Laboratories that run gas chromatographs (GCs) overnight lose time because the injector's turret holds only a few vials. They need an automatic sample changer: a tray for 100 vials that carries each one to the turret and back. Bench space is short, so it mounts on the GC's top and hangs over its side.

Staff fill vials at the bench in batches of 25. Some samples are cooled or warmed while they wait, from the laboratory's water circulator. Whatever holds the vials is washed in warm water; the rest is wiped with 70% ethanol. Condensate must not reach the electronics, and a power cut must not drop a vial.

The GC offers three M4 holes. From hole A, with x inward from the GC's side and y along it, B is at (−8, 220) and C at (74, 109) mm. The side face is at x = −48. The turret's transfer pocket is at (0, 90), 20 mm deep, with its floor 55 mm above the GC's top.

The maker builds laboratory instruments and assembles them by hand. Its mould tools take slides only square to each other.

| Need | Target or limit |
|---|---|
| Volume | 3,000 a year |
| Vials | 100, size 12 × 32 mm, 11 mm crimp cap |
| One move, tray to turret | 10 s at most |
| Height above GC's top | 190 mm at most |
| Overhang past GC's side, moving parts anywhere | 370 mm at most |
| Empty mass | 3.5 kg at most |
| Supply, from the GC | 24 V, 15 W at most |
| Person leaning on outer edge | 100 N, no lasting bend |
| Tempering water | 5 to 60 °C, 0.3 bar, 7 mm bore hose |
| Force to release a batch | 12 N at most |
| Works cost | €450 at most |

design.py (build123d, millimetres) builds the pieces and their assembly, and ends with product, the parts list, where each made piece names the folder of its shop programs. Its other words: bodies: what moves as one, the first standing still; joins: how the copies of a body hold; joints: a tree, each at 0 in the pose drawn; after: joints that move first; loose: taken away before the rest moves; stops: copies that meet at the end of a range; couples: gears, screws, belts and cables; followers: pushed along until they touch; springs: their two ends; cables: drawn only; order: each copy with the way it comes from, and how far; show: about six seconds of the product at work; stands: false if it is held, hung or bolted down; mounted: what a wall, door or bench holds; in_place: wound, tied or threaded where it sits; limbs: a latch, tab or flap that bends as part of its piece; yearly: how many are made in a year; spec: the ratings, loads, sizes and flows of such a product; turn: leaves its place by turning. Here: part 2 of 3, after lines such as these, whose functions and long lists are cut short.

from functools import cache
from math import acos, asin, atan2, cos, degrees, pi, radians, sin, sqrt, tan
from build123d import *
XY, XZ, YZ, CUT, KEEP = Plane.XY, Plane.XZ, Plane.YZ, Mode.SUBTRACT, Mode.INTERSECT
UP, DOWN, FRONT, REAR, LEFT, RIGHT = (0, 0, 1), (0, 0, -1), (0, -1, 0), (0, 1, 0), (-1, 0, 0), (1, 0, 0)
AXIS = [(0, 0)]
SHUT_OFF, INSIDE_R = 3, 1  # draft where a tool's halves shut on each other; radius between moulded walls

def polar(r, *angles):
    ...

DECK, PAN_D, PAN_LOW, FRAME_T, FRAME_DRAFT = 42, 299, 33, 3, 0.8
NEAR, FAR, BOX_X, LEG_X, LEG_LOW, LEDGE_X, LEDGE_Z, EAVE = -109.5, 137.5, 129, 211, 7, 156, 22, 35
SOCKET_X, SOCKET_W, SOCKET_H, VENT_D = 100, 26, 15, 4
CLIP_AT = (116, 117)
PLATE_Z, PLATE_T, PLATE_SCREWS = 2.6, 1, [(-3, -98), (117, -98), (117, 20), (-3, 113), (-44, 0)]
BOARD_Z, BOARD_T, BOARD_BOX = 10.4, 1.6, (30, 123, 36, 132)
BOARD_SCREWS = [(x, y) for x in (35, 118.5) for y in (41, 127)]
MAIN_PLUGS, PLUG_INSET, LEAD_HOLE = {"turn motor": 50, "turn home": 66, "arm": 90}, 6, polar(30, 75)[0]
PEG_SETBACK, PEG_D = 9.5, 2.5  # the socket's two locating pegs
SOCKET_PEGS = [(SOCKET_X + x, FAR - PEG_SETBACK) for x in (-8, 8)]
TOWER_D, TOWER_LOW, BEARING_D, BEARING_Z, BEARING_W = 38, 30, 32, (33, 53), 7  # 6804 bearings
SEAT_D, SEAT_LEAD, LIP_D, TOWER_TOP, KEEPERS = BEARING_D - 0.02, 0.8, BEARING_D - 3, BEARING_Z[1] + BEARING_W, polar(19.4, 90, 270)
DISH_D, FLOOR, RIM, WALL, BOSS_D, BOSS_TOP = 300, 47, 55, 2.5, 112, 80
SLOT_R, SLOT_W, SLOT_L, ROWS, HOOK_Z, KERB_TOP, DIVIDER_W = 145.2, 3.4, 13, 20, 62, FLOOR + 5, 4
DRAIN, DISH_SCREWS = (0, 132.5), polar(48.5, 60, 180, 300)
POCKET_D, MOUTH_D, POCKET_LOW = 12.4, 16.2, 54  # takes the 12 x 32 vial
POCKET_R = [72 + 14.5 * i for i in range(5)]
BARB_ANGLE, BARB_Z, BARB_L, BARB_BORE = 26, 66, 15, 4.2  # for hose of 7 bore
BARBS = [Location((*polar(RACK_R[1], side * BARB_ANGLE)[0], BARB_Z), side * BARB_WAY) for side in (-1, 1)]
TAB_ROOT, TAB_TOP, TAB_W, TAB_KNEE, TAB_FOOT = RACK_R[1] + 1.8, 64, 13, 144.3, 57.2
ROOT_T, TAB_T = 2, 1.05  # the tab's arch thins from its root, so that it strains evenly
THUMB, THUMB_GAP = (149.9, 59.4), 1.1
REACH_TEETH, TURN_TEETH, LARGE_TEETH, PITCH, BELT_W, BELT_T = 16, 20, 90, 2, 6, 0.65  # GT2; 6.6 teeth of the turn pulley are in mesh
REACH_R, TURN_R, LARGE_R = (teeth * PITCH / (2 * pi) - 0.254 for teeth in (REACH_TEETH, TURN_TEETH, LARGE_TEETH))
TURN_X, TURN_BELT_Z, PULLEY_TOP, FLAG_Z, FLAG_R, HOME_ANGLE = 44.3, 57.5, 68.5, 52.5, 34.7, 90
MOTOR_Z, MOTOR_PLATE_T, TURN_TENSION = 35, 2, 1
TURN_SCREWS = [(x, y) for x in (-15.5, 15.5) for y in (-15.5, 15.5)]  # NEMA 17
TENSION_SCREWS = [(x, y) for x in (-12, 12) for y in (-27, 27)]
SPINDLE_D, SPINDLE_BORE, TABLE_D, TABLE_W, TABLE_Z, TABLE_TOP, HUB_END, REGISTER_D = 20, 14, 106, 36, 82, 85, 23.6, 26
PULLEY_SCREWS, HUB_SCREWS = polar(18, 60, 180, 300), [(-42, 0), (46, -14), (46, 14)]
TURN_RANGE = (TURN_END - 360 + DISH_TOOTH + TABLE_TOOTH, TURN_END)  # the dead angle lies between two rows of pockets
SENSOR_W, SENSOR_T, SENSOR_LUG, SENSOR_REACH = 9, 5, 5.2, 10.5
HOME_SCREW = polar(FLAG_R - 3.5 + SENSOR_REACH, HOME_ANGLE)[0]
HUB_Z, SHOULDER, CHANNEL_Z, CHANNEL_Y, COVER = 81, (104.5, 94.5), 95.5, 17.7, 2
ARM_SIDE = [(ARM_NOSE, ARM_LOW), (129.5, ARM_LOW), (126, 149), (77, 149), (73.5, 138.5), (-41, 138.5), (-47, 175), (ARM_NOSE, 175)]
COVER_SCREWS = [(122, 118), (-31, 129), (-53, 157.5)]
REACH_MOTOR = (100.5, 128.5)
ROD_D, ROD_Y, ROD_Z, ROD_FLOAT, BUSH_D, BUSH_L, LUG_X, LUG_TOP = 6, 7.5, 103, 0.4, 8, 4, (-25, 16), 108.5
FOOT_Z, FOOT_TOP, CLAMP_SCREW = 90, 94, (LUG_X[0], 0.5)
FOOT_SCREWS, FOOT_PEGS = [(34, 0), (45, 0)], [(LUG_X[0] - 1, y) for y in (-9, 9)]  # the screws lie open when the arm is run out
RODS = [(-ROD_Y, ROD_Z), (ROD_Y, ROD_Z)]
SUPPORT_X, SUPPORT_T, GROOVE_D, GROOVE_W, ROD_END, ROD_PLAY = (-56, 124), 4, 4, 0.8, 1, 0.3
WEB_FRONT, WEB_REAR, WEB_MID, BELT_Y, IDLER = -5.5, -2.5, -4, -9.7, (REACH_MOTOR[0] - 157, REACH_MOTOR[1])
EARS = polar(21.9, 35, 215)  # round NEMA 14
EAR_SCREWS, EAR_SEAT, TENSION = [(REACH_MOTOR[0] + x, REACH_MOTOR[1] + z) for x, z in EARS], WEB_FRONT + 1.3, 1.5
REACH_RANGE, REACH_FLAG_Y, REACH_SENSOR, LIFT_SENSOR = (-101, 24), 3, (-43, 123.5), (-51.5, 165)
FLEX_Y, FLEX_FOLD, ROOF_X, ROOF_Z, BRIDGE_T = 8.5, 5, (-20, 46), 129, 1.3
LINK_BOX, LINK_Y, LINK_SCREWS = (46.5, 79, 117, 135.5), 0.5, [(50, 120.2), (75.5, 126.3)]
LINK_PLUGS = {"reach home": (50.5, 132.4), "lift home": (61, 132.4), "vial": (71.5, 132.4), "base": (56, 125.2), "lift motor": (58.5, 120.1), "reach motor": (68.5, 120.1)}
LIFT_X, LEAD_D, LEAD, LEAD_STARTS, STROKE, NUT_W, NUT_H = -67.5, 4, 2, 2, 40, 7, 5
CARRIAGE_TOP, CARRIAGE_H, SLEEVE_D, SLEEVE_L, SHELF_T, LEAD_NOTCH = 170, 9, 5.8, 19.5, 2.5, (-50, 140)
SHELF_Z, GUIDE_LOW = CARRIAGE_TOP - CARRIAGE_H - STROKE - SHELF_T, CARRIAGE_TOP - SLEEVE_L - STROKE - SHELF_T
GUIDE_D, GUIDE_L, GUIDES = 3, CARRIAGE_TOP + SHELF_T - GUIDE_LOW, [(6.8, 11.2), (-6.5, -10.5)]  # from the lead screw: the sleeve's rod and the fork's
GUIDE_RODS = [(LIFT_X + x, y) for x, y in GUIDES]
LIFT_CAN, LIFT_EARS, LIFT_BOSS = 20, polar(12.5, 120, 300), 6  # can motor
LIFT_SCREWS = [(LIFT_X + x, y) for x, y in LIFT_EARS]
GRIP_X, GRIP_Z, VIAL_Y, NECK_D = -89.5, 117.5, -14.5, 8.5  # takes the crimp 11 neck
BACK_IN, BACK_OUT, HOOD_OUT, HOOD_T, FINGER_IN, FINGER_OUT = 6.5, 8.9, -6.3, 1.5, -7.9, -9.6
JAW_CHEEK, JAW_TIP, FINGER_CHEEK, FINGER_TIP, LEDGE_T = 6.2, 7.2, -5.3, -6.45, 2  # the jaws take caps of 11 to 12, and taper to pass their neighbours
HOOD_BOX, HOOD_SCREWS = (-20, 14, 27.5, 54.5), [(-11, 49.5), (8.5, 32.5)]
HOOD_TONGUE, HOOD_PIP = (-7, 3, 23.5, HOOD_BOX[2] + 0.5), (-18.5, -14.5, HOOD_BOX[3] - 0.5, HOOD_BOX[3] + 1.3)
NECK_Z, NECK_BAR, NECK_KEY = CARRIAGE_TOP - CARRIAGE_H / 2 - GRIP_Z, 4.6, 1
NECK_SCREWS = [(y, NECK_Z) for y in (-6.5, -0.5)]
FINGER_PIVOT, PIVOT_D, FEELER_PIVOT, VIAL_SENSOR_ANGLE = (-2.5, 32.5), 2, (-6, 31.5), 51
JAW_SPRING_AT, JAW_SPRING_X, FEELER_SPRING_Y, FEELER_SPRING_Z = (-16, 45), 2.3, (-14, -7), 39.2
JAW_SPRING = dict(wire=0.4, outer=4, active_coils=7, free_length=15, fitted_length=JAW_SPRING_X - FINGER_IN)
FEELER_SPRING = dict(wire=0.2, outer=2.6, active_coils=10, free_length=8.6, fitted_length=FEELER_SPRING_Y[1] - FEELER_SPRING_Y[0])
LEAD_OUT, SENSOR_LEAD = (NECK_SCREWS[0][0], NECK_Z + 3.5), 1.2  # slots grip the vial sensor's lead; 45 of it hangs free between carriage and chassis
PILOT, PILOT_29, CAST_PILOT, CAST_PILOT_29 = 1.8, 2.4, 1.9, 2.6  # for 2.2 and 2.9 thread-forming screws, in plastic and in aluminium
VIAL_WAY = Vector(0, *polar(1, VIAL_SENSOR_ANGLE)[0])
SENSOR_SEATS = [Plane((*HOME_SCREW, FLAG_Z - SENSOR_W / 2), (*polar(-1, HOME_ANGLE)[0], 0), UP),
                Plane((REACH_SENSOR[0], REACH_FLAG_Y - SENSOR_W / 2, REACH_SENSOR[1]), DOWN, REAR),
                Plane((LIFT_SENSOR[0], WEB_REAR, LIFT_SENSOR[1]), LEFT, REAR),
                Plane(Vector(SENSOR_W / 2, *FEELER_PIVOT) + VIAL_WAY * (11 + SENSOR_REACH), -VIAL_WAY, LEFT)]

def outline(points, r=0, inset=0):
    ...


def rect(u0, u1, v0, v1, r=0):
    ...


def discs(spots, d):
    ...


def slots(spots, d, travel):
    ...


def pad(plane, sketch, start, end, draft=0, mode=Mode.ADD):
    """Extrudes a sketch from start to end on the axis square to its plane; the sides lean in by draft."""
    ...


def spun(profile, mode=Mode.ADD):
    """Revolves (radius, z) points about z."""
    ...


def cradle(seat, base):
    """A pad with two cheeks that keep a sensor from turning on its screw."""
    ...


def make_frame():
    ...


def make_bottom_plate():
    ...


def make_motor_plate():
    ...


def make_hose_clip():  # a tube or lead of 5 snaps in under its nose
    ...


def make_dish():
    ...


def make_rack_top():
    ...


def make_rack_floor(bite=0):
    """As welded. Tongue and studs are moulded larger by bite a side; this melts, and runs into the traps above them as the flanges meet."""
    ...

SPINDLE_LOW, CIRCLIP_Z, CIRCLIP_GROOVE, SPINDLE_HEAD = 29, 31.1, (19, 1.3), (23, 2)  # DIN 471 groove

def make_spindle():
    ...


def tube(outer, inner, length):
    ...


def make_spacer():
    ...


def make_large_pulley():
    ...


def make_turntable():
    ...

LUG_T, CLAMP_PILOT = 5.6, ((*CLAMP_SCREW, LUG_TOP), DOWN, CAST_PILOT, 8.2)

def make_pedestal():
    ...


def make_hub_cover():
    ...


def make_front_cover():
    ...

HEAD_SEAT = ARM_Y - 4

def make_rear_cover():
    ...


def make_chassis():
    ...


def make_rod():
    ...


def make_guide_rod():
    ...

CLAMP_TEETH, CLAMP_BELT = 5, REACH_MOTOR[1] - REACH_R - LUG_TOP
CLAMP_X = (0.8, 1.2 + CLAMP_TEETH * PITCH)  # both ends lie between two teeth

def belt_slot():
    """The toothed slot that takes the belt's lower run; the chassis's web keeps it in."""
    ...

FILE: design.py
def make_belt_clamp():
    with BuildPart() as clamp:
        pad(XY, rect(-2.7, CLAMP_X[1], -14.3, REACH_FLAG_Y + 0.8, 1), 0, 2)
        pad(XY, rect(*CLAMP_X, -14.3, -6.2, 0.5), 2, CLAMP_BELT + 1.7, 0.5)
        pad(XY, rect(3.5, 8.5, REACH_FLAG_Y - 0.8, REACH_FLAG_Y + 0.8), 2, REACH_SENSOR[1] - SENSOR_REACH + 3.3 - LUG_TOP, 1)  # home flag
        pad(XY, rect(CLAMP_X[0] + 2, CLAMP_X[1] - 2, -12.3, -8.2, 0.6), 0, CLAMP_BELT - 2.6, 1, CUT)
        pad(XY, rect(2.9, 4.4, -6, 3.2), 0, -1.5)
        pad(XY, discs([(0, CLAMP_SCREW[1])], 2.4), 0, 2, mode=CUT)
        pad(XZ, belt_slot(), BELT_Y - BELT_W / 2 - 0.1, 0, mode=CUT)
    return clamp.part


NECK_X, GUIDE_BORE = GRIP_X + BACK_OUT - NECK_KEY - LIFT_X, GUIDE_D + 0.03
NECK_Y = (NECK_SCREWS[0][0] - NECK_BAR / 2, NECK_SCREWS[1][0] + NECK_BAR / 2)


def neck_pins(mode):
    pad(YZ, discs([(y, 0) for y, _ in NECK_SCREWS], PILOT + 0.05), NECK_X, NECK_X + 8.8, 0.5, mode)


def nut_pocket(mode):
    """The nut floats in it, so that only the rods guide."""
    side, high = NUT_W / 2 + 0.15, NUT_H / 2 + 0.05
    pad(XZ, rect(-side, side, -high, high), side, -30, -0.5, mode)


@cache
def carriage_moulding():
    half, (sleeve, fork) = CARRIAGE_H / 2, GUIDES
    flag_y, away = WEB_REAR + SENSOR_W / 2, degrees(atan2(fork[1] - sleeve[1], fork[0] - sleeve[0]))
    with BuildSketch() as plan:
        add([rect(-5, 5, -4.5, 5), rect(-7, -3.7, *NECK_Y), discs([fork], GUIDE_D + 3.1)])
        add([rect(NECK_X, -5, y - NECK_BAR / 2, y + NECK_BAR / 2) for y, _ in NECK_SCREWS])
        add(outline([(2.4, 4), (5, 4), (5, 7.4), (7.8, 10), (5.6, 12), (2.4, 8.6)]))
        add(rect(4, 9, flag_y - 0.8, flag_y + 0.8))  # home flag
        add(Location(fork, away) * slots([(2, 0)], GUIDE_D + 0.08, 2.4), mode=CUT)
    with BuildPart() as carriage:
        for z in (-half, half):
            pad(XY, plan.sketch, 0, z, 0.5)
        for z in (half - SLEEVE_L, half):
            pad(XY, discs([sleeve], SLEEVE_D), 0, z, 0.5)
            pad(XY, discs([sleeve], GUIDE_D - 0.6), 0, z, -0.5, CUT)
        pad(XY, discs(AXIS, LEAD_D + 1), -half, half, mode=CUT)
        pad(XY, rect(NECK_X, -3, LEAD_OUT[0] - SENSOR_LEAD / 2, LEAD_OUT[0] + SENSOR_LEAD / 2), half - 1.8, half, mode=CUT)
        neck_pins(CUT)
        nut_pocket(CUT)
    return carriage.part


def make_carriage():
    with BuildPart() as carriage:
        add(carriage_moulding())
        pad(XY, discs(GUIDES[:1], GUIDE_BORE), -SLEEVE_L, CARRIAGE_H, mode=CUT)
    return carriage.part


JAW_SIDE = [(-19, 14.5), (-15.5, 14.5), (-15.5, 3.5), (-20.5, 2), (-20.5, 0), (-9.5, 0), (-8.5, 22)]
FORK_Y, OVERTRAVEL = (-18, -15.7, -12.3, -10), 1.2  # the jaws run past a vial, to seat it against the play of pocket and rack


def cheek(blade, top):
    """The part of a jaw's blade that is thickened toward the vial."""
    return blade & (rect(-21, -8, 0, 10) + rect(-17.5, -8, 0, top))


@cache
def gripper_moulding():
    front, rear, low, top = HOOD_BOX
    neck, heel = NECK_D / 2, VIAL_Y + OVERTRAVEL + 0.3
    blade = outline([(rear - 0.5, low + 0.5), (rear - 0.5, top - 0.5), (-19, top - 0.5), *JAW_SIDE, (-3, low + 0.5)], 0.6)
    with BuildPart() as body:
        pad(YZ, blade, BACK_IN, BACK_OUT)
        pad(YZ, cheek(blade, 19), BACK_IN, JAW_CHEEK)
        pad(XZ, outline([(BACK_OUT, 20), (BACK_OUT, 0), (JAW_TIP, 0)]), -21, -8, mode=CUT)
        ledge = outline([(BACK_IN, -20.4), (neck + 1.2, -20.4), (neck, -17.5), (neck, heel), (3.5, heel + 3), (3.5, -9.6), (BACK_IN, -9.6)])
        pad(XY, ledge - discs([(0, heel)], NECK_D), 0, LEDGE_T)  # the cap hangs on it
        pad(YZ, rect(-15, -9.5, 11, 13), BACK_IN, neck - 0.5)  # limits how far the cap can ride up
        # pivots, posts and spring seats
        pad(YZ, rect(*FORK_Y[:2], 29.5, 35.5) + rect(*FORK_Y[2:], 29.5, 35.5), BACK_IN, HOOD_OUT + HOOD_T + 0.1, 0.6)
        pad(YZ, discs(HOOD_SCREWS, 4.7), BACK_IN, HOOD_OUT + HOOD_T, 0.6)
        pad(YZ, discs(HOOD_SCREWS, PILOT + 0.1), HOOD_OUT, BACK_IN, 0.5, CUT)
        pad(YZ, discs([JAW_SPRING_AT], 4.2), BACK_IN, JAW_SPRING_X, 1)
        pad(YZ, discs([JAW_SPRING_AT], 2.8), JAW_SPRING_X, JAW_SPRING_X - 2, 3)
        pad(YZ, discs([FEELER_PIVOT], 4), BACK_IN, 2.2, 1)
        pad(YZ, discs([FEELER_PIVOT], 2.4), 2.2, -4, 0.5)
        y, z = FEELER_SPRING_Y[0], FEELER_SPRING_Z
        pad(YZ, rect(y - 1.5, y + 2, z - 2.6, z + 2.6) - rect(y, y + 3, z - 1.45, z + 1.45), BACK_IN, -2.5, 0.5)
        pad(YZ, rect(-2, 1, 29.1, 30.55), BACK_IN, -1.5, 0.5)  # the feeler's rest
        cradle(SENSOR_SEATS[3], BACK_IN - SENSOR_W / 2)
        pad(YZ, discs(NECK_SCREWS, 2.4) + rect(LEAD_OUT[0] - SENSOR_LEAD / 2, LEAD_OUT[0] + SENSOR_LEAD / 2, LEAD_OUT[1] - SENSOR_LEAD / 2, top), BACK_IN, BACK_OUT, mode=CUT)
        pad(YZ, rect(*NECK_Y, NECK_Z - CARRIAGE_H / 2, NECK_Z + CARRIAGE_H / 2), BACK_OUT - NECK_KEY, BACK_OUT, mode=CUT)  # keys it on the carriage's neck
    return body.part


def make_gripper_body():
    with BuildPart() as body:
        add(gripper_moulding())
        pad(XZ, discs([FINGER_PIVOT], PIVOT_D + 0.1), FORK_Y[0], FORK_Y[3], mode=CUT)
    return body.part


@cache
def finger_moulding():
    apex, nose, half = -3.85, -2.35, 2.6  # it presses on necks of 7.5 to 8.6
    blade = outline([(-8.5, 27), (-12.3, 30), (-12.3, 37), (-13.6, 40), (-13.6, 53), (-19, 53), *JAW_SIDE[:-1]], 0.6)
    with BuildPart() as finger:
        pad(YZ, blade, FINGER_IN, FINGER_OUT)
        pad(YZ, cheek(blade, 26.5), FINGER_IN, FINGER_CHEEK)
        ledge = outline([(FINGER_IN, -20.4), (FINGER_CHEEK, -20.4), (nose, VIAL_Y - half), (apex, VIAL_Y), (nose + 0.5, VIAL_Y + half + 0.9), (nose + 0.5, -9.6), (FINGER_IN, -9.6)])
        pad(XY, ledge, 0, LEDGE_T)  # its vee closes behind the neck and presses it into the fixed jaw
        pad(XZ, outline([(FINGER_OUT, 22), (FINGER_OUT, 0), (FINGER_TIP, 0)]), -21, -8, mode=CUT)
        # pivot lug, closing stop and spring pip
        pad(YZ, rect(FORK_Y[1] + 0.2, FORK_Y[2] - 0.2, 29.8, 35.2), FINGER_IN, 0, 0.6)
        pad(YZ, rect(-15.2, -12.8, 20, 22.5), FINGER_CHEEK, BACK_IN, 0.6)
        pad(YZ, discs([JAW_SPRING_AT], 2.8), FINGER_IN, FINGER_IN + 2, 3)
    return finger.part


def make_finger():
    with BuildPart() as finger:
        add(finger_moulding())
        pad(XZ, discs([FINGER_PIVOT], PIVOT_D), FORK_Y[1], FORK_Y[2], mode=CUT)
    return finger.part


def make_feeler():
    y, z = FEELER_SPRING_Y[1], FEELER_SPRING_Z
    flag = [(FEELER_PIVOT[0] + u, FEELER_PIVOT[1] + v) for u, v in polar(14.6, VIAL_SENSOR_ANGLE - 20, VIAL_SENSOR_ANGLE - 5)]
    with BuildPart() as feeler:
        pad(YZ, discs([FEELER_PIVOT], 5.4) + outline([(-7.3, 31), (-7.3, 24), (-12.3, 14), (-12.3, 7.6), (-14, 6), (-14, 4.2), (-10.3, 4.2), (-10.3, 13.5), (-4.8, 24), (-4.8, 31)]), -2, 2)
        # flag, spring arm and pip
        pad(YZ, outline([(-6, 30.5), (1, 30.5), *flag, FEELER_PIVOT]) + rect(y, y + 2, FEELER_PIVOT[1], z + 1.5), -1, 1)
        pad(YZ, rect(y - 1.3, y, z - 0.65, z + 0.65), -0.65, 0.65)
        pad(YZ, discs([FEELER_PIVOT], 4.8), -2, HOOD_OUT + HOOD_T + 0.2)
        pad(YZ, discs([FEELER_PIVOT], 2.6), HOOD_OUT, 2, mode=CUT)
    return feeler.part


def hood_room(mode):
    """It flares at the open lower side and behind the tongue, where the core shuts on the cavity"""
    front, rear, low, top = HOOD_BOX
    pad(YZ, rect(front + HOOD_T, rear - HOOD_T, low - 0.3, top - HOOD_T), BACK_IN, HOOD_OUT + HOOD_T, 0.6, mode)
    pad(YZ, rect(front + HOOD_T + 0.2, rear - HOOD_T - 0.2, low - 0.3, low + 0.5) + rect(*HOOD_TONGUE), HOOD_OUT + HOOD_T, BACK_IN, -SHUT_OFF, mode)


def make_gripper_cover():
    front, rear, low, top = HOOD_BOX
    with BuildPart() as hood:
        pad(YZ, outline([(rear, low), (rear, top), (front, top), (front, 16.5), (front + HOOD_T + 0.2, 16.5), (front + HOOD_T + 0.2, low)], 0.5), BACK_IN, HOOD_OUT, 0.6)
        hood_room(CUT)
        pad(YZ, rect(*HOOD_TONGUE), HOOD_OUT, HOOD_OUT + HOOD_T)
        pad(YZ, rect(*HOOD_PIP), -2, 2)
        windows = discs(HOOD_SCREWS, 2.4) + rect(5, 8, 37, 42) + rect(-18.3, -13.6, low - 1, JAW_SPRING_AT[1] + 2.5) + rect(-14, -11.8, low - 1, 36.5)
        pad(YZ, windows, HOOD_OUT, HOOD_OUT + HOOD_T, mode=CUT)
    return hood.part


def coil(spring):
    return tube(spring["outer"], spring["outer"] - 2 * spring["wire"], spring["fitted_length"])


def make_jaw_spring():
    return coil(JAW_SPRING)


def make_feeler_spring():
    return coil(FEELER_SPRING)


def board(box, openings):
    with BuildPart() as card:
        pad(XY, rect(*box) - openings, 0, BOARD_T)
    return card.part


def make_main_board():
    return board(BOARD_BOX, discs(BOARD_SCREWS, 3.2) + discs(SOCKET_PEGS, PEG_D))


def make_arm_board():
    x0, x1, z0, z1 = LINK_BOX
    return board((x0, x1, -z1, -z0), discs([(x, -z) for x, z in LINK_SCREWS], 2.2))


# Bought parts


def screw(d, length, head, high, point=0.12):
    with BuildPart() as part:
        tip = d * (0.38 if point < 0.5 else 0.1)
        spun([(0, -length), (tip, -length), (d / 2, point * d - length), (d / 2, 0), (head / 2, 0), (head / 2, 0.3 * high), (0.4 * head, 0.75 * high), (0.25 * head, high), (0, high)])
        with BuildSketch(XY.offset(high)):
            if point < 0.5 and d > 2:
                RegularPolygon(0.33 * d, 6, major_radius=False)
            else:
                Rectangle(0.9 * d, 0.2 * d)
                Rectangle(0.2 * d, 0.9 * d)
        extrude(amount=-0.6 * high, mode=CUT)
    return part.part


def lift_nut():
    with BuildPart() as nut:
        pad(XY, rect(-NUT_W / 2, NUT_W / 2, -NUT_W / 2, NUT_W / 2) - discs(AXIS, LEAD_D), -NUT_H / 2, NUT_H / 2)
    return nut.part


def pin(d, length):
    with BuildPart() as part:
        pad(XY, discs(AXIS, d), 0, length)
        chamfer(part.edges().filter_by(GeomType.CIRCLE), 0.1 * d)
    return part.part


def set_screw():
    with BuildPart() as part:
        spun([(0, -4), (1.15, -4), (1.5, -3.65), (1.5, 0), (0, 0)])
    return part.part


def open_ring(outer, inner, thick, gap):
    with BuildPart() as ring:
        pad(XY, discs(AXIS, outer) - discs(AXIS, inner) - rect(0, outer, -gap / 2, gap / 2), 0, thick)
    return ring.part


def motor_shaft(length):
    with BuildPart() as shaft:
        pad(XY, discs(AXIS, 5), -8, length)
        pad(XY, rect(2, 3, -3, 3), length - 13, length, mode=CUT)
    return shaft.part


def turn_motor():
    with BuildPart() as motor:
        pad(XY, rect(-21.15, 21.15, -21.15, 21.15, 4), 0, -25)
        pad(XY, discs(AXIS, 22), 0, 2)
        pad(XY, discs(TURN_SCREWS, 3), 0, -4.5, mode=CUT)
        pad(XY, discs(AXIS, 5.06), -8.05, 2, mode=CUT)
    return motor.part


def reach_motor():
    with BuildPart() as motor:
        pad(XY, discs(AXIS, 36), 0, -17)
        with BuildSketch():
            SlotCenterPoint((0, 0), EARS[0], 6.4)
        extrude(amount=-2.5)
        pad(XY, discs(AXIS, 16), 0, 1.5)
        pad(XY, discs(EARS, 3), 0, -2.5, mode=CUT)
        pad(XY, discs(AXIS, 5.06), -8.05, 2, mode=CUT)
    return motor.part


def lift_motor():
    with BuildPart() as motor:
        pad(XY, discs(AXIS, LIFT_CAN), 0, -16.5)
        with BuildSketch():
            SlotCenterPoint((0, 0), LIFT_EARS[0], 5)
        extrude(amount=-2)
        pad(XY, discs(AXIS, LIFT_BOSS), 0, 1.5)
        pad(XY, discs(LIFT_EARS, 2), 0, -2, mode=CUT)
        pad(XY, discs(AXIS, LEAD_D + 0.06), -8.05, 1.5, mode=CUT)
    return motor.part


def motor_pulley(r, flange):  # belt centred on z = 0
    with BuildPart() as pulley:
        spun([(2.5, -4.3), (flange, -4.3), (flange, -3.5), (r, -3.5), (r, 3.5), (flange, 3.5), (flange, 8.2), (2.5, 8.2)])
        pad(YZ, discs([(0, 5.9)], 3), 0, flange + 1, mode=CUT)
    return pulley.part


def idler():
    with BuildPart() as wheel:
        spun([(1.53, -4), (6.5, -4), (6.5, -3.3), (REACH_R, -3.3), (REACH_R, 3.3), (6.5, 3.3), (6.5, 4), (1.53, 4)])
    return wheel.part


def belt(r0, r1, span):  # round two wheels on the x axis
    wrap = degrees(acos((r0 - r1) / span))
    with BuildPart() as band:
        for t, mode in ((BELT_T, Mode.ADD), (0, CUT)):
            runs = polar(r0 + t, wrap, -wrap) + [(span + x, y) for x, y in polar(r1 + t, -wrap, wrap)]
            pad(XY, discs(AXIS, 2 * (r0 + t)) + outline(runs) + discs([(span, 0)], 2 * (r1 + t)), -BELT_W / 2, BELT_W / 2, mode=mode)
    return band.part


def sensor():
    """Screw hole on z, fork toward +x."""
    with BuildPart() as fork:
        pad(XZ, rect(-3, 3, 0, SENSOR_LUG) + rect(3, SENSOR_REACH, 0, SENSOR_W) - rect(SENSOR_REACH - 5, SENSOR_REACH, 3, 6), -SENSOR_T / 2, SENSOR_T / 2)
        pad(XY, discs(AXIS, 2.4), 0, SENSOR_LUG, mode=CUT)
    return fork.part


def socket():
    w = SOCKET_W / 2 - 0.4
    with BuildPart() as jack:
        pad(XZ, rect(-w, w, 0, SOCKET_H - 0.4), 0, -20)
        pad(XZ, rect(-10.5, 10.5, 5.5, 13) + rect(-6, 6, 3.5, 6) + rect(-3, 3, 1.5, 4), 0, -14, mode=CUT)
        pad(XY, discs([(x - SOCKET_X, -PEG_SETBACK) for x, _ in SOCKET_PEGS], PEG_D - 0.1), 0, -3)
    return jack.part


def vial():
    with BuildPart() as glass:
        spun([(0, 0), (5.3, 0), (5.8, 0.5), (5.8, 22), (4.2, 23.3), (4.2, 27.2), (5.5, 27.2), (5.5, 32.6), (5.1, 33), (2.7, 33), (2.7, 32.6), (0, 32.6)])
    return glass.part


def facing(at, way, x=None):
    return Plane(at, x_dir=x, z_dir=way).location


RACK_ANGLES, LEAD_L = (270, 0, 90, 180), CARRIAGE_TOP + 10 - SHELF_Z
VIAL_R, VIAL_ANGLE = POCKET_R[4], 234
VIAL_AT = polar(VIAL_R, VIAL_ANGLE)[0]

if __name__ == "__main__":
    grip, turn_face = Pos(GRIP_X, 0, GRIP_Z), Pos(TURN_X, 0, MOTOR_Z)
    turn_pulley = facing((TURN_X, 0, TURN_BELT_Z), DOWN, RIGHT)
    reach_pulley = facing((REACH_MOTOR[0], BELT_Y, REACH_MOTOR[1]), FRONT, RIGHT)
    reach_face = facing((REACH_MOTOR[0], WEB_REAR, REACH_MOTOR[1]), FRONT, RIGHT)
    sensors = [seat.location for seat in SENSOR_SEATS[:3]] + [grip * SENSOR_SEATS[3].location]
    m4x10, m3x6, m3x5, m2x5, stout = screw(4, 10, 7.6, 2.2), screw(3, 6, 5.7, 1.65), screw(3, 5, 5.7, 1.65), screw(2, 5, 4, 1.6), screw(2.9, 9.5, 5.5, 2.4, 0.8)
    short, medium, long = screw(2.2, 6.5, 4.2, 1.8, 0.8), screw(2.2, 9.5, 4.2, 1.8, 0.8), screw(2.9, 25, 5.5, 2.4, 0.8)
    rack_top, rack_floor, rod, guide_rod, fork, washer = make_rack_top(), make_rack_floor(), make_rod(), make_guide_rod(), sensor(), tube(9, 3.2, 0.8)
    inner, outer, bush, e_clip, grub = tube(23.8, SPINDLE_D, BEARING_W), tube(BEARING_D, 23.9, BEARING_W), tube(BUSH_D, ROD_D + 0.05, BUSH_L), open_ring(9, GROOVE_D, 0.7, 3.4), set_screw()
    assembly = Compound(children=[
        Location() * make_frame(),  # Frame-1
        Pos(0, 0, PLATE_Z) * make_bottom_plate(),  # Bottom plate-1
        *[facing((*p, PLATE_Z), DOWN) * stout for p in PLATE_SCREWS],  # Plate screw
        Pos(0, 0, BOARD_Z) * make_main_board(),  # Main board-1
        Pos(SOCKET_X, FAR, BOARD_Z + BOARD_T) * socket(),  # Socket-1
        *[facing((*p, BOARD_Z), DOWN) * stout for p in BOARD_SCREWS],  # Board screw
        Pos(*CLIP_AT, DECK) * make_hose_clip(),  # Hose clip-1
        Pos(*CLIP_AT, DECK + 3) * stout,  # Clip screw-1
        Location() * make_dish(),  # Dish-1
        *[Pos(*p, FLOOR) * stout for p in DISH_SCREWS],  # Dish screw
        *[Rot(0, 0, a) * rack_top for a in RACK_ANGLES],  # Rack top
        *[Rot(0, 0, a) * rack_floor for a in RACK_ANGLES],  # Rack floor
        Pos(*VIAL_AT, POCKET_LOW) * vial(),  # Vial-1
        turn_face * turn_motor(),  # Turn motor-1
        turn_face * motor_shaft(24),  # Turn motor shaft-1
        turn_face * make_motor_plate(),  # Motor plate-1
        *[turn_face * Pos(*p, MOTOR_PLATE_T) * m3x6 for p in TURN_SCREWS],  # Turn motor screw
        *[turn_face * facing((*p, 0), DOWN) * washer for p in TENSION_SCREWS],  # Tension washer
        *[turn_face * facing((*p, -0.8), DOWN) * stout for p in TENSION_SCREWS],  # Tension screw
        turn_pulley * motor_pulley(TURN_R, 8),  # Turn pulley-1
        reach_pulley * motor_pulley(REACH_R, 6.5),  # Reach pulley-1
        *[place * facing((6, 0, 5.9), RIGHT) * grub for place in (turn_pulley, reach_pulley)],  # Set screw
        Pos(0, 0, TURN_BELT_Z) * belt(LARGE_R, TURN_R, TURN_X),  # Turn belt-1
        *[Pos(0, 0, z) * outer for z in BEARING_Z],  # Bearing outer
        *[Pos(0, 0, z) * inner for z in BEARING_Z],  # Bearing inner
        Pos(0, 0, BEARING_Z[0] + BEARING_W) * make_spacer(),  # Spacer-1
        *[Pos(*p, TOWER_TOP) * washer for p in KEEPERS],  # Bearing washer
        *[Pos(*p, TOWER_TOP + 0.8) * stout for p in KEEPERS],  # Bearing screw
        Location() * make_spindle(),  # Spindle-1
        Pos(0, 0, BEARING_Z[0] - 0.6) * tube(23.6, SPINDLE_D + 0.2, 0.6),  # Wave washer-1

        Pos(0, 0, CIRCLIP_Z) * open_ring(24, CIRCLIP_GROOVE[0], 1.2, 3),  # Circlip-1
        Location() * make_turntable(),  # Turntable-1
        Location() * make_large_pulley(),  # Large pulley-1
        *[facing((*p, PULLEY_TOP - 2.2), DOWN) * stout for p in PULLEY_SCREWS],  # Pulley screw
        Location() * make_pedestal(),  # Pedestal-1
        *[Pos(*p, FOOT_TOP) * m4x10 for p in FOOT_SCREWS],  # Pedestal screw
        *[facing((x - way * (LUG_T / 2 - 0.1), *p), (way, 0, 0)) * bush for x, way in zip(LUG_X, (1, -1)) for p in RODS],  # Bush
        Location() * make_hub_cover(),  # Hub cover-1
        *[Pos(*p, CHANNEL_Z) * medium for p in HUB_SCREWS],  # Hub screw
        Pos(LUG_X[0], 0, LUG_TOP) * make_belt_clamp(),  # Belt clamp-1
        Pos(*CLAMP_SCREW, LUG_TOP + 2) * medium,  # Clamp screw-1
        Location() * make_chassis(),  # Chassis-1
        *[facing((SUPPORT_X[0] - GROOVE_W - ROD_END - ROD_PLAY, *p), RIGHT) * rod for p in RODS],  # Rod
        *[facing((x, *p), RIGHT, (0, -p[0], 0)) * e_clip for x in (SUPPORT_X[0] - ROD_PLAY - 0.75, SUPPORT_X[1] + ROD_PLAY + 0.05) for p in RODS],  # Rod clip
        reach_face * reach_motor(),  # Reach motor-1
        reach_face * motor_shaft(15.4),  # Reach motor shaft-1
        *[facing((x, EAR_SEAT, z), FRONT) * m3x5 for x, z in EAR_SCREWS],  # Reach motor screw
        facing((IDLER[0], BELT_Y, IDLER[1]), FRONT) * idler(),  # Idler-1
        facing((IDLER[0], -0.3, IDLER[1]), FRONT) * pin(3, 14),  # Idler pin-1
        facing((IDLER[0], BELT_Y, IDLER[1]), FRONT, RIGHT) * belt(REACH_R, REACH_R, REACH_MOTOR[0] - IDLER[0]),  # Reach belt-1
        facing((0, LINK_Y, 0), REAR, RIGHT) * make_arm_board(),  # Arm board-1
        *[facing((x, LINK_Y + BOARD_T, z), REAR) * short for x, z in LINK_SCREWS],  # Arm board screw
        Pos(LIFT_X, 0, SHELF_Z) * lift_motor(),  # Lift motor-1
        Pos(LIFT_X, 0, SHELF_Z - 8) * pin(LEAD_D, LEAD_L),  # Lead screw-1
        *[Pos(*p, SHELF_Z + SHELF_T) * m2x5 for p in LIFT_SCREWS],  # Lift motor screw
        *[Pos(*p, GUIDE_LOW) * guide_rod for p in GUIDE_RODS],  # Guide rod
        Pos(LIFT_X, 0, CARRIAGE_TOP - CARRIAGE_H / 2) * lift_nut(),  # Lift nut-1
        Pos(LIFT_X, 0, CARRIAGE_TOP - CARRIAGE_H / 2) * make_carriage(),  # Carriage-1
        Location() * make_front_cover(),  # Front cover-1
        Location() * make_rear_cover(),  # Rear cover-1
        *[facing((x, HEAD_SEAT, z), REAR) * long for x, z in COVER_SCREWS],  # Cover screw
        grip * make_gripper_body(),  # Gripper body-1
        *[grip * facing((BACK_IN, *p), LEFT) * medium for p in NECK_SCREWS],  # Neck screw
        grip * make_finger(),  # Finger-1
        grip * facing((FINGER_PIVOT[0], FORK_Y[0], FINGER_PIVOT[1]), REAR) * pin(PIVOT_D, 8),  # Finger pin-1
        grip * facing((FINGER_IN, *JAW_SPRING_AT), RIGHT) * make_jaw_spring(),  # Jaw spring-1
        grip * make_feeler(),  # Feeler-1
        grip * facing((0, FEELER_SPRING_Y[0], FEELER_SPRING_Z), REAR) * make_feeler_spring(),  # Feeler spring-1
        grip * make_gripper_cover(),  # Gripper cover-1
        *[grip * facing((HOOD_OUT, *p), LEFT) * short for p in HOOD_SCREWS],  # Gripper screw
        *[place * fork for place in sensors],  # Sensor
        *[place * Pos(0, 0, SENSOR_LUG) * medium for place in sensors],  # Sensor screw
    ])


WHITE, BLACK, GREY, STEEL = "#e4e4e2 plastic", "black plastic", "#b4b4b6 plastic", "stainless steel"


def made(name, material, finish, **more):
    return {name: {"folder": name.lower().replace(" ", "_"), "material": material, "finish": finish, **more}}


def bought(name, *pieces, **more):
    return {piece: {"bought": name, **more} for piece in pieces}


def copies(name, count):
    return [f"{name}-{i + 1}" for i in range(count)]


def put(names, way, travel=30, **more):
    return {"put": [names] if isinstance(names, str) else names, "from": way, "travel": travel, **more}


def holes(spots, z, d, pitch, depth):
    return [{"male": False, "d": d, "pitch": pitch, "from": [*p, z], "to": [*p, z - depth]} for p in spots]


def motor(name, stator, rotor, grams, threads_in_face, **more):
    return {**bought(name, stator, finish="blackened steel", grams=grams, threads=threads_in_face), **bought(name, rotor, finish=STEEL, **more)}


def in_grip(x, y, z):
    return [GRIP_X + x, y, GRIP_Z + z]


def along(out, r, z):
    return [r * out[0], r * out[1], z]


def on_barb(i, x, rack_angle=0):
    return list((Rot(0, 0, rack_angle) * BARBS[i] * Pos(x, 0, 0)).position)


def on_main(plug):
    return [MAIN_PLUGS[plug], BOARD_BOX[2] + PLUG_INSET, BOARD_Z + BOARD_T]


def on_link(plug):
    return [LINK_PLUGS[plug][0], LINK_Y + BOARD_T, LINK_PLUGS[plug][1]]


def lead(*through, d=2):
    return {"d": d, "finish": "grey plastic", "through": [list(point) for point in through]}


def twin(apart, *through):
    """Two strands side by side: a stepper's twisted pairs, or the flat cable."""
    return [lead(*[(body, list(Vector(at) + Vector(apart) * side), way) for body, at, way in through], d=1.5) for side in (-0.8, 0.8)]


RACKS = [(f"rack {i + 1}", f"Rack top-{i + 1}", f"Rack floor-{i + 1}", (*polar(1, a)[0], 0), (*polar(1, a - 90)[0], 0)) for i, a in enumerate(RACK_ANGLES)]
RACK_HEEL, RACK_FREE, RACK_TILT, TAB_PRESS = 47, 2.5, 10, 7.5  # a rack tilts under the hooks: its catch is over the rim at RACK_FREE, and it draws out at RACK_TILT
TURN_RATIO, REACH_RATIO, LIFT_RATIO = TURN_TEETH / LARGE_TEETH, REACH_TEETH * PITCH / 360, -LEAD / 360
HUB = ["Turntable-1", "Spindle-1", "Wave washer-1", "Circlip-1", "Large pulley-1", "Hub cover-1", *copies("Bearing inner", 2), *copies("Pulley screw", 3), *copies("Hub screw", 3),
       "Pedestal-1", "Belt clamp-1", "Clamp screw-1", *copies("Bush", 4), *copies("Pedestal screw", 2)]
ARM = {
    "arm": ["Chassis-1", "Reach motor-1", "Idler pin-1", "Reach belt-1", "Arm board-1", "Lift motor-1", "Front cover-1", "Rear cover-1",
            "Sensor-2", "Sensor-3", "Sensor screw-2", "Sensor screw-3", *copies("Rod", 2), *copies("Rod clip", 4), *copies("Guide rod", 2), *copies("Reach motor screw", 2),
            *copies("Arm board screw", 2), *copies("Lift motor screw", 2), *copies("Cover screw", 3)],  # the belt runs round, as one run is clamped to the hub
    "reach rotor": ["Reach motor shaft-1", "Reach pulley-1", "Set screw-2"],
    "idler": ["Idler-1"],
    "lead screw": ["Lead screw-1"],
    "gripper": ["Carriage-1", "Lift nut-1", "Gripper body-1", "Gripper cover-1", "Jaw spring-1", "Feeler spring-1", "Sensor-4", "Sensor screw-4",
                *copies("Neck screw", 2), *copies("Gripper screw", 2)],
    "finger": ["Finger-1", "Finger pin-1"],
    "feeler": ["Feeler-1"],
}
DUCT_Z = ROOF_Z + 5.3


def at_vial(offset, r=VIAL_R, angle=VIAL_ANGLE):
    """Turn and reach that bring the jaws offset short of a pocket."""
    side = offset - VIAL_Y
    return {"turn motor": (angle - 180 - degrees(asin(side / r))) / TURN_RATIO, "reach motor": (-GRIP_X - sqrt(r * r - side * side)) / REACH_RATIO}


PICK = POCKET_LOW + 27.2 - GRIP_Z - LEDGE_T - 0.25  # the lift that brings the ledges just under a standing vial's cap
APPROACH, UNDER_CAP = 10, 0.7  # the jaws come down between two rows, and swing in clear of cap and shoulder
CARRY = 90  # the vial is set down in the next rack

product = {
    "name": "Robotic 100-vial tray for a gas chromatograph",
    "yearly": 3000,
    "pieces": {
        **made("Frame", "aluminium A380", "#dededc paint"),
        **made("Bottom plate", "galvanised steel DX51D", "zinc steel"),
        **made("Motor plate", "galvanised steel DX51D", "zinc steel"),
        **made("Hose clip", "PA6", "#d8d2bc plastic"),
        **made("Dish", "PC-ABS", WHITE),
        **made("Rack top", "PP", GREY),
        **made("Rack floor", "PP", GREY, set=True),
        **made("Spindle", "stainless steel 303", STEEL),
        **made("Spacer", "aluminium 6061-T6", "aluminium"),
        **made("Large pulley", "acetal (POM)", BLACK),
        **made("Turntable", "aluminium A380", "aluminium", threads=holes(FOOT_SCREWS, FOOT_Z, 4, 0.7, FOOT_Z - TABLE_Z)),
        **made("Pedestal", "aluminium A380", "aluminium"),
        **made("Hub cover", "PC-ABS", WHITE),
        **made("Belt clamp", "acetal (POM)", BLACK),
        **made("Chassis", "PBT-GF30", BLACK),
        **made("Rod", "stainless steel 303", STEEL),
        **made("Guide rod", "stainless steel 303", STEEL),
        **made("Carriage", "acetal (POM)", BLACK),
        **made("Front cover", "PC-ABS", WHITE),
        **made("Rear cover", "PC-ABS", WHITE),
        **made("Gripper body", "acetal (POM)", BLACK),
        **made("Finger", "acetal (POM)", BLACK),
        **made("Feeler", "acetal (POM)", BLACK),
        **made("Gripper cover", "PC-ABS", WHITE),
        **made("Jaw spring", "stainless steel 304", STEEL),
        **made("Feeler spring", "stainless steel 304", STEEL),
        **made("Main board", "FR4", "green plastic"),
        **made("Arm board", "FR4", "green plastic"),
        **motor("stepper motor NEMA 17 x 25, 1.8 deg, 0.7 A, 0.13 Nm, 24 V 4 W", "Turn motor", "Turn motor shaft", 160, holes(TURN_SCREWS, 0, 3, 0.5, 4.5)),
        **motor("stepper motor NEMA 14 round x 17, 1.8 deg, 0.5 A, 0.07 Nm, 24 V 3 W", "Reach motor", "Reach motor shaft", 80, holes(EARS, 0, 3, 0.5, 2.5)),
        **motor("can stepper motor 20 mm with lead screw Tr4x2 (P1), 18 deg, 0.25 A, 0.005 Nm, 24 V 2.5 W", "Lift motor", "Lead screw", 25, holes(LIFT_EARS, 0, 2, 0.4, 2),
                threads=[{"male": True, "d": LEAD_D, "pitch": LEAD / LEAD_STARTS, "from": [0, 0, 8 + SHELF_T], "to": [0, 0, LEAD_L - 0.5]}]),
        **bought("square acetal lead nut Tr4x2 (P1), 7 x 7 x 5", "Lift nut", finish=WHITE, material="acetal", threads=holes(AXIS, NUT_H / 2, LEAD_D, LEAD / LEAD_STARTS, NUT_H)),
        **{piece: {"bought": f"GT2 pulley {teeth} teeth, bore 5", "finish": "aluminium", "material": "aluminium", "threads": [{"male": False, "d": 3, "pitch": 0.5, "from": [6.5, 0, 5.9], "to": [2.5, 0, 5.9]}]}
           for piece, teeth in (("Turn pulley", TURN_TEETH), ("Reach pulley", REACH_TEETH))},
        **bought("GT2 idler, bore 3", "Idler", finish=BLACK, material="acetal"),
        **bought("GT2 toothed belt 210 x 6", "Turn belt", finish="black rubber", material="rubber"),
        **bought("GT2 toothed belt 346 x 6", "Reach belt", finish="black rubber", material="rubber"),
        **bought("BEARING 6804", "Bearing outer", "Bearing inner"),
        **bought("wave spring washer 20.2 x 23.6, 1.3 high when free", "Wave washer", material="spring steel"),  # drawn flat at its fitted height
        **bought("circlip DIN 471 20", "Circlip", material="spring steel"),
        **bought("dry polymer bush 6 x 8 x 4", "Bush", finish="dark grey plastic", material="acetal"),  # drawn as pressed into its H7 seat
        **bought("slotted photo sensor 5 V with high-flex leads", "Sensor", finish=BLACK, material="PC", grams=1),
        **bought("shielded modular socket, 16 way", "Socket", finish=STEEL, grams=8),
        **bought("crimp vial 12 x 32 with cap", "Vial", finish="#b5651d clear", material="glass", grams=4),  # a sample vial: its neck opens the finger, and its cap pushes the feeler
        **bought("DIN6799 4", "Rod clip"),
        **bought("centre-grooved pin ISO 8742 2 x 8", "Finger pin", finish=STEEL, material=STEEL),
        **bought("half-grooved pin ISO 8745 3 x 14", "Idler pin", finish=STEEL, material=STEEL),
        **bought("ISO4026 M3x4", "Set screw"),  # with a locking patch, as are the motors' screws
        **bought("ISO7045 M2x5", "Lift motor screw"),
        **bought("ISO7380 M3x5", "Reach motor screw"),
        **bought("ISO7380 M3x6", "Turn motor screw"),
        **bought("ISO7380 M4x10", "Pedestal screw"),
        **bought("TAPPING 2.2x6.5", "Arm board screw", "Gripper screw"),
        **bought("TAPPING 2.2x9.5", "Neck screw", "Sensor screw", "Hub screw", "Clamp screw"),
        **bought("TAPPING 2.9x9.5", "Plate screw", "Board screw", "Clip screw", "Dish screw", "Pulley screw", "Tension screw", "Bearing screw"),
        **bought("ISO7093 M3", "Bearing washer", "Tension washer", finish="zinc steel", material="steel"),
        **bought("TAPPING 2.9x25", "Cover screw"),
    },
    "bodies": {
        "base": ["Frame-1"],
        "hub": HUB,
        "turn rotor": ["Turn motor shaft-1", "Turn pulley-1", "Set screw-1"],
        **ARM,
        **{name: [top, floor] for name, top, floor, _, _ in RACKS},
        "vial": ["Vial-1"],
    },
    "joins": [
        *[[floor, top, "weld"] for _, top, floor, _, _ in RACKS],
        *[[ring, "Frame-1", "press"] for ring in copies("Bearing outer", 2)],
        *[[bush, "Pedestal-1", "press"] for bush in copies("Bush", 4)],
        *[[rod, "Chassis-1", "press"] for rod in copies("Guide rod", 2)],
        ["Spindle-1", "Turntable-1", "press"], ["Idler pin-1", "Chassis-1", "press"], ["Finger pin-1", "Finger-1", "press"],
        ["Socket-1", "Main board-1", "solder"],
    ],
    "joints": [
        {"name": "turn", "type": "hinge", "on": "base", "moves": "hub", "at": [0, 0, TOWER_TOP], "axis": UP, "range": TURN_RANGE},
        {"name": "turn motor", "type": "hinge", "on": "base", "moves": "turn rotor", "at": [TURN_X, 0, TURN_BELT_Z], "axis": UP, "range": [end / TURN_RATIO for end in TURN_RANGE]},
        {"name": "reach", "type": "slide", "on": "hub", "moves": "arm", "at": [0, 0, ROD_Z], "axis": RIGHT, "range": REACH_RANGE},
        {"name": "reach motor", "type": "hinge", "on": "arm", "moves": "reach rotor", "at": [REACH_MOTOR[0], BELT_Y, REACH_MOTOR[1]], "axis": REAR, "range": [end / REACH_RATIO for end in REACH_RANGE]},
        {"name": "idler", "type": "hinge", "on": "arm", "moves": "idler", "at": [IDLER[0], BELT_Y, IDLER[1]], "axis": REAR},
        {"name": "lift", "type": "slide", "on": "arm", "moves": "gripper", "at": [*GUIDE_RODS[0], CARRIAGE_TOP], "axis": UP, "range": [-STROKE, 0]},
        {"name": "lift motor", "type": "hinge", "on": "arm", "moves": "lead screw", "at": [LIFT_X, 0, SHELF_Z], "axis": UP, "range": [0, -STROKE / LIFT_RATIO]},
        {"name": "finger", "type": "hinge", "on": "gripper", "moves": "finger", "at": in_grip(FINGER_PIVOT[0], -14, FINGER_PIVOT[1]), "axis": REAR, "range": [0, 4.3]},
        {"name": "feeler", "type": "hinge", "on": "gripper", "moves": "feeler", "at": in_grip(0, *FEELER_PIVOT), "axis": RIGHT, "range": [0, 14]},
        *[{"name": name, "type": "hinge", "on": "base", "moves": name, "at": along(out, RACK_HEEL, HOOK_Z), "axis": across, "range": [0, RACK_FREE],
           "after": {f"tab {i + 1}": TAB_PRESS}} for i, (name, _, _, out, across) in enumerate(RACKS)],  # only the part that the slot guides; a rack then tilts on and comes right out
        {"name": "vial", "type": "turn-slide", "on": "rack 1", "moves": "vial", "at": [0, 0, POCKET_LOW], "axis": UP, "range": {"slide": [0, 130], "turn": [0, CARRY]},
         "loose": True, "after": {"vial.slide": STROKE}},  # once lifted, it hangs in the jaws and turns with the arm
    ],
    "limbs": [{"name": f"tab {i + 1}", "of": top, "box": [[TAB_ROOT + 0.8, -TAB_W, FLOOR], [THUMB[0] + 1, TAB_W, TAB_TOP + 1]], "at": along(out, TAB_ROOT + 0.8, TAB_TOP - ROOT_T / 2),
               "axis": along(across, -1, 0), "range": [0, TAB_PRESS]} for i, (_, top, _, out, across) in enumerate(RACKS)],
    "stops": [
        *[{"joint": "turn", "at": end, "between": ["Turntable-1", "Dish-1"]} for end in TURN_RANGE],
        *[{"joint": "reach", "at": end, "between": ["Chassis-1", "Pedestal-1"]} for end in REACH_RANGE],
        *[{"joint": "lift", "at": end, "between": ["Carriage-1", "Chassis-1"]} for end in (-STROKE, 0)],
        {"joint": "finger", "at": 0, "between": ["Finger-1", "Gripper body-1"]},
        {"joint": "feeler", "at": 0, "between": ["Feeler-1", "Gripper body-1"]},
    ],
    "couples": [
        {"follows": "turn", "drive": "turn motor", "ratio": TURN_RATIO, "between": ["Large pulley-1", "Turn pulley-1"], "belt": "Turn belt-1"},
        {"follows": "idler", "drive": "reach motor", "between": ["Idler-1", "Reach pulley-1"], "belt": "Reach belt-1"},
        {"follows": "reach", "drive": "reach motor", "ratio": REACH_RATIO, "between": ["Belt clamp-1", "Reach pulley-1"], "belt": "Reach belt-1"},
        {"follows": "lift", "drive": "lift motor", "ratio": LIFT_RATIO, "between": ["Lift nut-1", "Lead screw-1"], "starts": LEAD_STARTS},
    ],
    "followers": [{"joint": "finger", "between": ["Finger-1", "Vial-1"], "toward": -1}, {"joint": "feeler", "between": ["Feeler-1", "Vial-1"], "toward": -1}],
    "springs": [
        {"copy": "Jaw spring-1", "from": ["gripper", in_grip(JAW_SPRING_X, *JAW_SPRING_AT)], "to": ["finger", in_grip(FINGER_IN, *JAW_SPRING_AT)]},
        {"copy": "Feeler spring-1", "from": ["gripper", in_grip(0, FEELER_SPRING_Y[0], FEELER_SPRING_Z)], "to": ["feeler", in_grip(0, FEELER_SPRING_Y[1], FEELER_SPRING_Z)]},
    ],
    "cables": [
        *twin(RIGHT, ("base", [TURN_X, 21.1, MOTOR_Z - 20], REAR), ("base", on_main("turn motor"), DOWN)),
        lead(("base", [-3, HOME_SCREW[1] - 4.5, FLAG_Z - 3], LEFT), ("base", [-2, 31, FLOOR], RIGHT), ("base", [*LEAD_HOLE, DECK], DOWN), ("base", [22, 36, 24], RIGHT), ("base", on_main("turn home"), DOWN), d=SENSOR_LEAD),
        *twin(RIGHT, ("base", on_main("arm"), UP), ("base", [14, 28, 19], LEFT), ("base", [0, 0, SPINDLE_LOW - 2], UP), ("hub", [0, 0, TABLE_TOP], UP), ("hub", [FLEX_FOLD + 2, FLEX_Y, FOOT_Z - 1.5], REAR),
              ("hub", [FLEX_FOLD + 4, FLEX_Y + 4.3, FOOT_TOP], UP), ("hub", [FLEX_FOLD + 4, FLEX_Y + 4.5, LUG_TOP], UP), ("hub", [FLEX_FOLD, FLEX_Y, LUG_TOP + 0.8], LEFT),
              ("arm", [ROOF_X[1], FLEX_Y, ROOF_Z - 0.8], RIGHT), ("arm", on_link("base"), FRONT)),  # the flat cable of 15 cores, coiled loosely in the spindle, folded and taped to bridge and roof
        *twin(UP, ("arm", [REACH_MOTOR[0] - 18, 10, REACH_MOTOR[1]], LEFT), ("arm", on_link("reach motor"), FRONT)),
        *twin(UP, ("arm", [LIFT_X + 8.7, 4.9, 115.5], RIGHT), ("arm", [-52, 5, 115.5], RIGHT), ("arm", [-48, 10, 126], UP), ("arm", [-31, 9.5, DUCT_Z], RIGHT), ("arm", [ROOF_X[1], 12, DUCT_Z], RIGHT),
              ("arm", on_link("lift motor"), FRONT)),
        lead(("arm", [REACH_SENSOR[0], 1, REACH_SENSOR[1] + 3], UP), ("arm", [-31, 2, DUCT_Z], RIGHT), ("arm", [ROOF_X[1] - 4, 5, DUCT_Z], RIGHT), ("arm", on_link("reach home"), FRONT), d=SENSOR_LEAD),
        lead(("arm", [LIFT_SENSOR[0], 1.5, LIFT_SENSOR[1] - 2.5], DOWN), ("arm", [-48.5, 3, 150], DOWN), ("arm", [-31, 4.5, DUCT_Z], RIGHT), ("arm", [ROOF_X[1], 7, DUCT_Z], RIGHT), ("arm", on_link("lift home"), FRONT), d=SENSOR_LEAD),
        lead(("gripper", in_grip(1, 4, LEAD_OUT[1] - 2), FRONT), ("gripper", in_grip(BACK_IN, *LEAD_OUT), RIGHT), ("gripper", [LIFT_X - 3.7, LEAD_OUT[0], GRIP_Z + LEAD_OUT[1]], RIGHT),
             ("arm", [LEAD_NOTCH[0], WEB_FRONT, LEAD_NOTCH[1]], REAR), ("arm", [-43, 7, DUCT_Z], RIGHT), ("arm", [ROOF_X[1], 9.5, DUCT_Z], RIGHT), ("arm", on_link("vial"), FRONT), d=SENSOR_LEAD),
    ],
    "order": [
        put("Frame-1", UP),
        {"put": ["Bearing outer-1", "Bearing inner-1"], "from": UP, "travel": 35}, put("Spacer-1", UP), put(["Bearing outer-2", "Bearing inner-2"], UP), put(copies("Bearing washer", 2), UP), put(copies("Bearing screw", 2), UP),
        {"group": "turn drive", "steps": [put(["Turn motor-1", "Turn motor shaft-1"], UP), put("Motor plate-1", UP), put(copies("Turn motor screw", 4), UP)]},
        put("@turn drive", DOWN, 70), put(copies("Tension washer", 4), DOWN, 40), put(copies("Tension screw", 4), DOWN, 40), put("Turn pulley-1", UP), put("Set screw-1", RIGHT, 10),
        put("Hose clip-1", UP), put("Clip screw-1", UP),
        put("Dish-1", UP, 60), put(copies("Dish screw", 3), UP, 45), put("Sensor-1", UP, 40), put("Sensor screw-1", UP, 40),
        {"group": "hub", "steps": [put("Turntable-1", UP), put("Spindle-1", UP, 90), put("Large pulley-1", DOWN, 45), put(copies("Pulley screw", 3), DOWN, 40)]},
        put("@hub", UP, 60, turn={"at": [0, 0, 0], "axis": UP, "angle": 30}), put("Wave washer-1", DOWN, 40), {"put": ["Circlip-1"], "in_place": "opened"},
        {"put": ["Turn belt-1"], "in_place": "threaded"},  # over the turntable's ends, then from above onto both pulleys
        put("Hub cover-1", UP), put(copies("Hub screw", 3), UP),
        {"group": "arm", "steps": [
            put("Chassis-1", UP), {"group": "carriage", "steps": [put("Carriage-1", UP), put("Lift nut-1", FRONT, 20)]}, put("@carriage", LEFT),
            put(["Lift motor-1", "Lead screw-1"], DOWN, 80), put(copies("Lift motor screw", 2), UP, 60), put(copies("Guide rod", 2), UP, 70),
            put(["Reach motor-1", "Reach motor shaft-1"], REAR, 35), put(copies("Reach motor screw", 2), FRONT), put("Reach pulley-1", FRONT), put("Set screw-2", RIGHT, 30),
            put("Idler pin-1", REAR), put("Sensor-3", RIGHT), put(["Sensor-2", "Arm board-1"], REAR), put(["Sensor screw-2", "Sensor screw-3", *copies("Arm board screw", 2)], REAR),
            {"group": "pedestal", "steps": [put("Pedestal-1", UP), put(["Bush-1", "Bush-2"], LEFT, 10), put(["Bush-3", "Bush-4"], RIGHT, 10), put("Belt clamp-1", UP), put("Clamp screw-1", UP)]},
            put("@pedestal", DOWN), {"put": ["Reach belt-1"], "in_place": "threaded"}, put("Idler-1", FRONT),  # the belt comes up in the clamp's slot, and the idler goes on inside it
            put(copies("Rod", 2), RIGHT, 200), put(["Rod clip-1", "Rod clip-3"], FRONT), put(["Rod clip-2", "Rod clip-4"], REAR),
            put("Gripper body-1", LEFT), put(copies("Neck screw", 2), LEFT), put("Feeler-1", LEFT), put("Feeler spring-1", LEFT), put("Sensor-4", list(VIAL_WAY)), put("Sensor screw-4", LEFT),
            put("Jaw spring-1", LEFT), put("Finger-1", LEFT), put("Finger pin-1", FRONT), put("Gripper cover-1", UP, 45), put(copies("Gripper screw", 2), LEFT),
            put("Front cover-1", FRONT), put("Rear cover-1", REAR), put(copies("Cover screw", 3), REAR, 40)]},
        put("@arm", UP, 40), put(copies("Pedestal screw", 2), UP, aside={copy: [REACH_RANGE[0], 0, 0] for body in ARM.values() for copy in body}),  # with the arm run out
        {"group": "board", "steps": [put("Main board-1", UP), put("Socket-1", UP)]}, {"put": ["@board"], "path": [[0, -3.5, 0], [0, 0, -40]]},
        put(copies("Board screw", 4), DOWN), put("Bottom plate-1", DOWN), put(copies("Plate screw", 5), DOWN),
        *[step for name, top, floor, out, across in RACKS for step in (
            {"group": name, "steps": [put(top, UP), put(floor, DOWN)]},
            put("@" + name, along(out, 1, tan(radians(RACK_TILT))), 120, turn={"at": along(out, RACK_HEEL, HOOK_Z), "axis": across, "angle": RACK_TILT}))],
        put("Vial-1", UP, 40),
    ],
    "show": [  # the lift runs at 500 full steps a second
        {"move": at_vial(APPROACH), "seconds": 0.7},
        {"move": {"lift motor": (PICK - UNDER_CAP) / LIFT_RATIO}, "seconds": 0.8},
        {"move": at_vial(-OVERTRAVEL), "seconds": 0.4},
        {"move": at_vial(0), "seconds": 0.1},
        {"move": {"lift motor": PICK / LIFT_RATIO}, "seconds": 0.1},
        {"move": {"lift motor": 0, "vial.slide": -PICK}, "seconds": 0.8},
        {"move": {**at_vial(0, angle=VIAL_ANGLE + CARRY), "vial.turn": CARRY}, "seconds": 0.9},
        {"move": {"lift motor": PICK / LIFT_RATIO, "vial.slide": 0}, "seconds": 0.8},
        {"move": {"lift motor": (PICK - UNDER_CAP) / LIFT_RATIO}, "seconds": 0.1},
        {"move": at_vial(APPROACH, angle=VIAL_ANGLE + CARRY), "seconds": 0.3},
        {"move": {"lift motor": 0}, "seconds": 0.8},
        {"move": {"turn motor": 180 / TURN_RATIO, "reach motor": REACH_RANGE[0] / REACH_RATIO}, "seconds": 0.8},
    ],
    "stands": False, "mounted": ["Frame-1"],  # in use it hangs off the GC on three M4 screws
    "spec": {
        "size": [411.5, 300, 175], "grams": 2900, "volts": 24, "watts": 12,
        "mates": [["Rack top-1", "vial 12x32 hole"], ["Vial-1", "vial 12x32"]],
        "wetted": copies("Rack top", 4) + copies("Rack floor", 4), "meets": ["water", "ethanol"], "range_c": [5, 60],
        "flows": [{"of": "water", "bar": 0.3, "in": on_barb(0, BARB_L - 2), "out": on_barb(1, BARB_L - 2), "bore": 3}],
        "work": [{"drive": "lift motor", "by": "motor", "out": "lift", "travel": STROKE, "newtons": 3, "rated": 5},
                 {"drive": "reach motor", "by": "motor", "out": "reach", "travel": REACH_RANGE[1] - REACH_RANGE[0], "newtons": 3, "rated": 70},
                 {"drive": "turn motor", "by": "motor", "out": "turn", "travel": TURN_RANGE[1] - TURN_RANGE[0], "newtons": 400, "rated": 130}],
        "loads": [{"on": "Rear cover-1", "newtons": 30, "way": DOWN, "at": [LIFT_X, 5, ARM_SIDE[-1][1]]}, {"on": "Dish-1", "newtons": 100, "way": DOWN, "at": [-SLOT_R - 3, 20, RIM]},
                  {"joint": "turn", "newton_metres": 3}, {"in": "Rack floor-1", "bar": 0.3}],
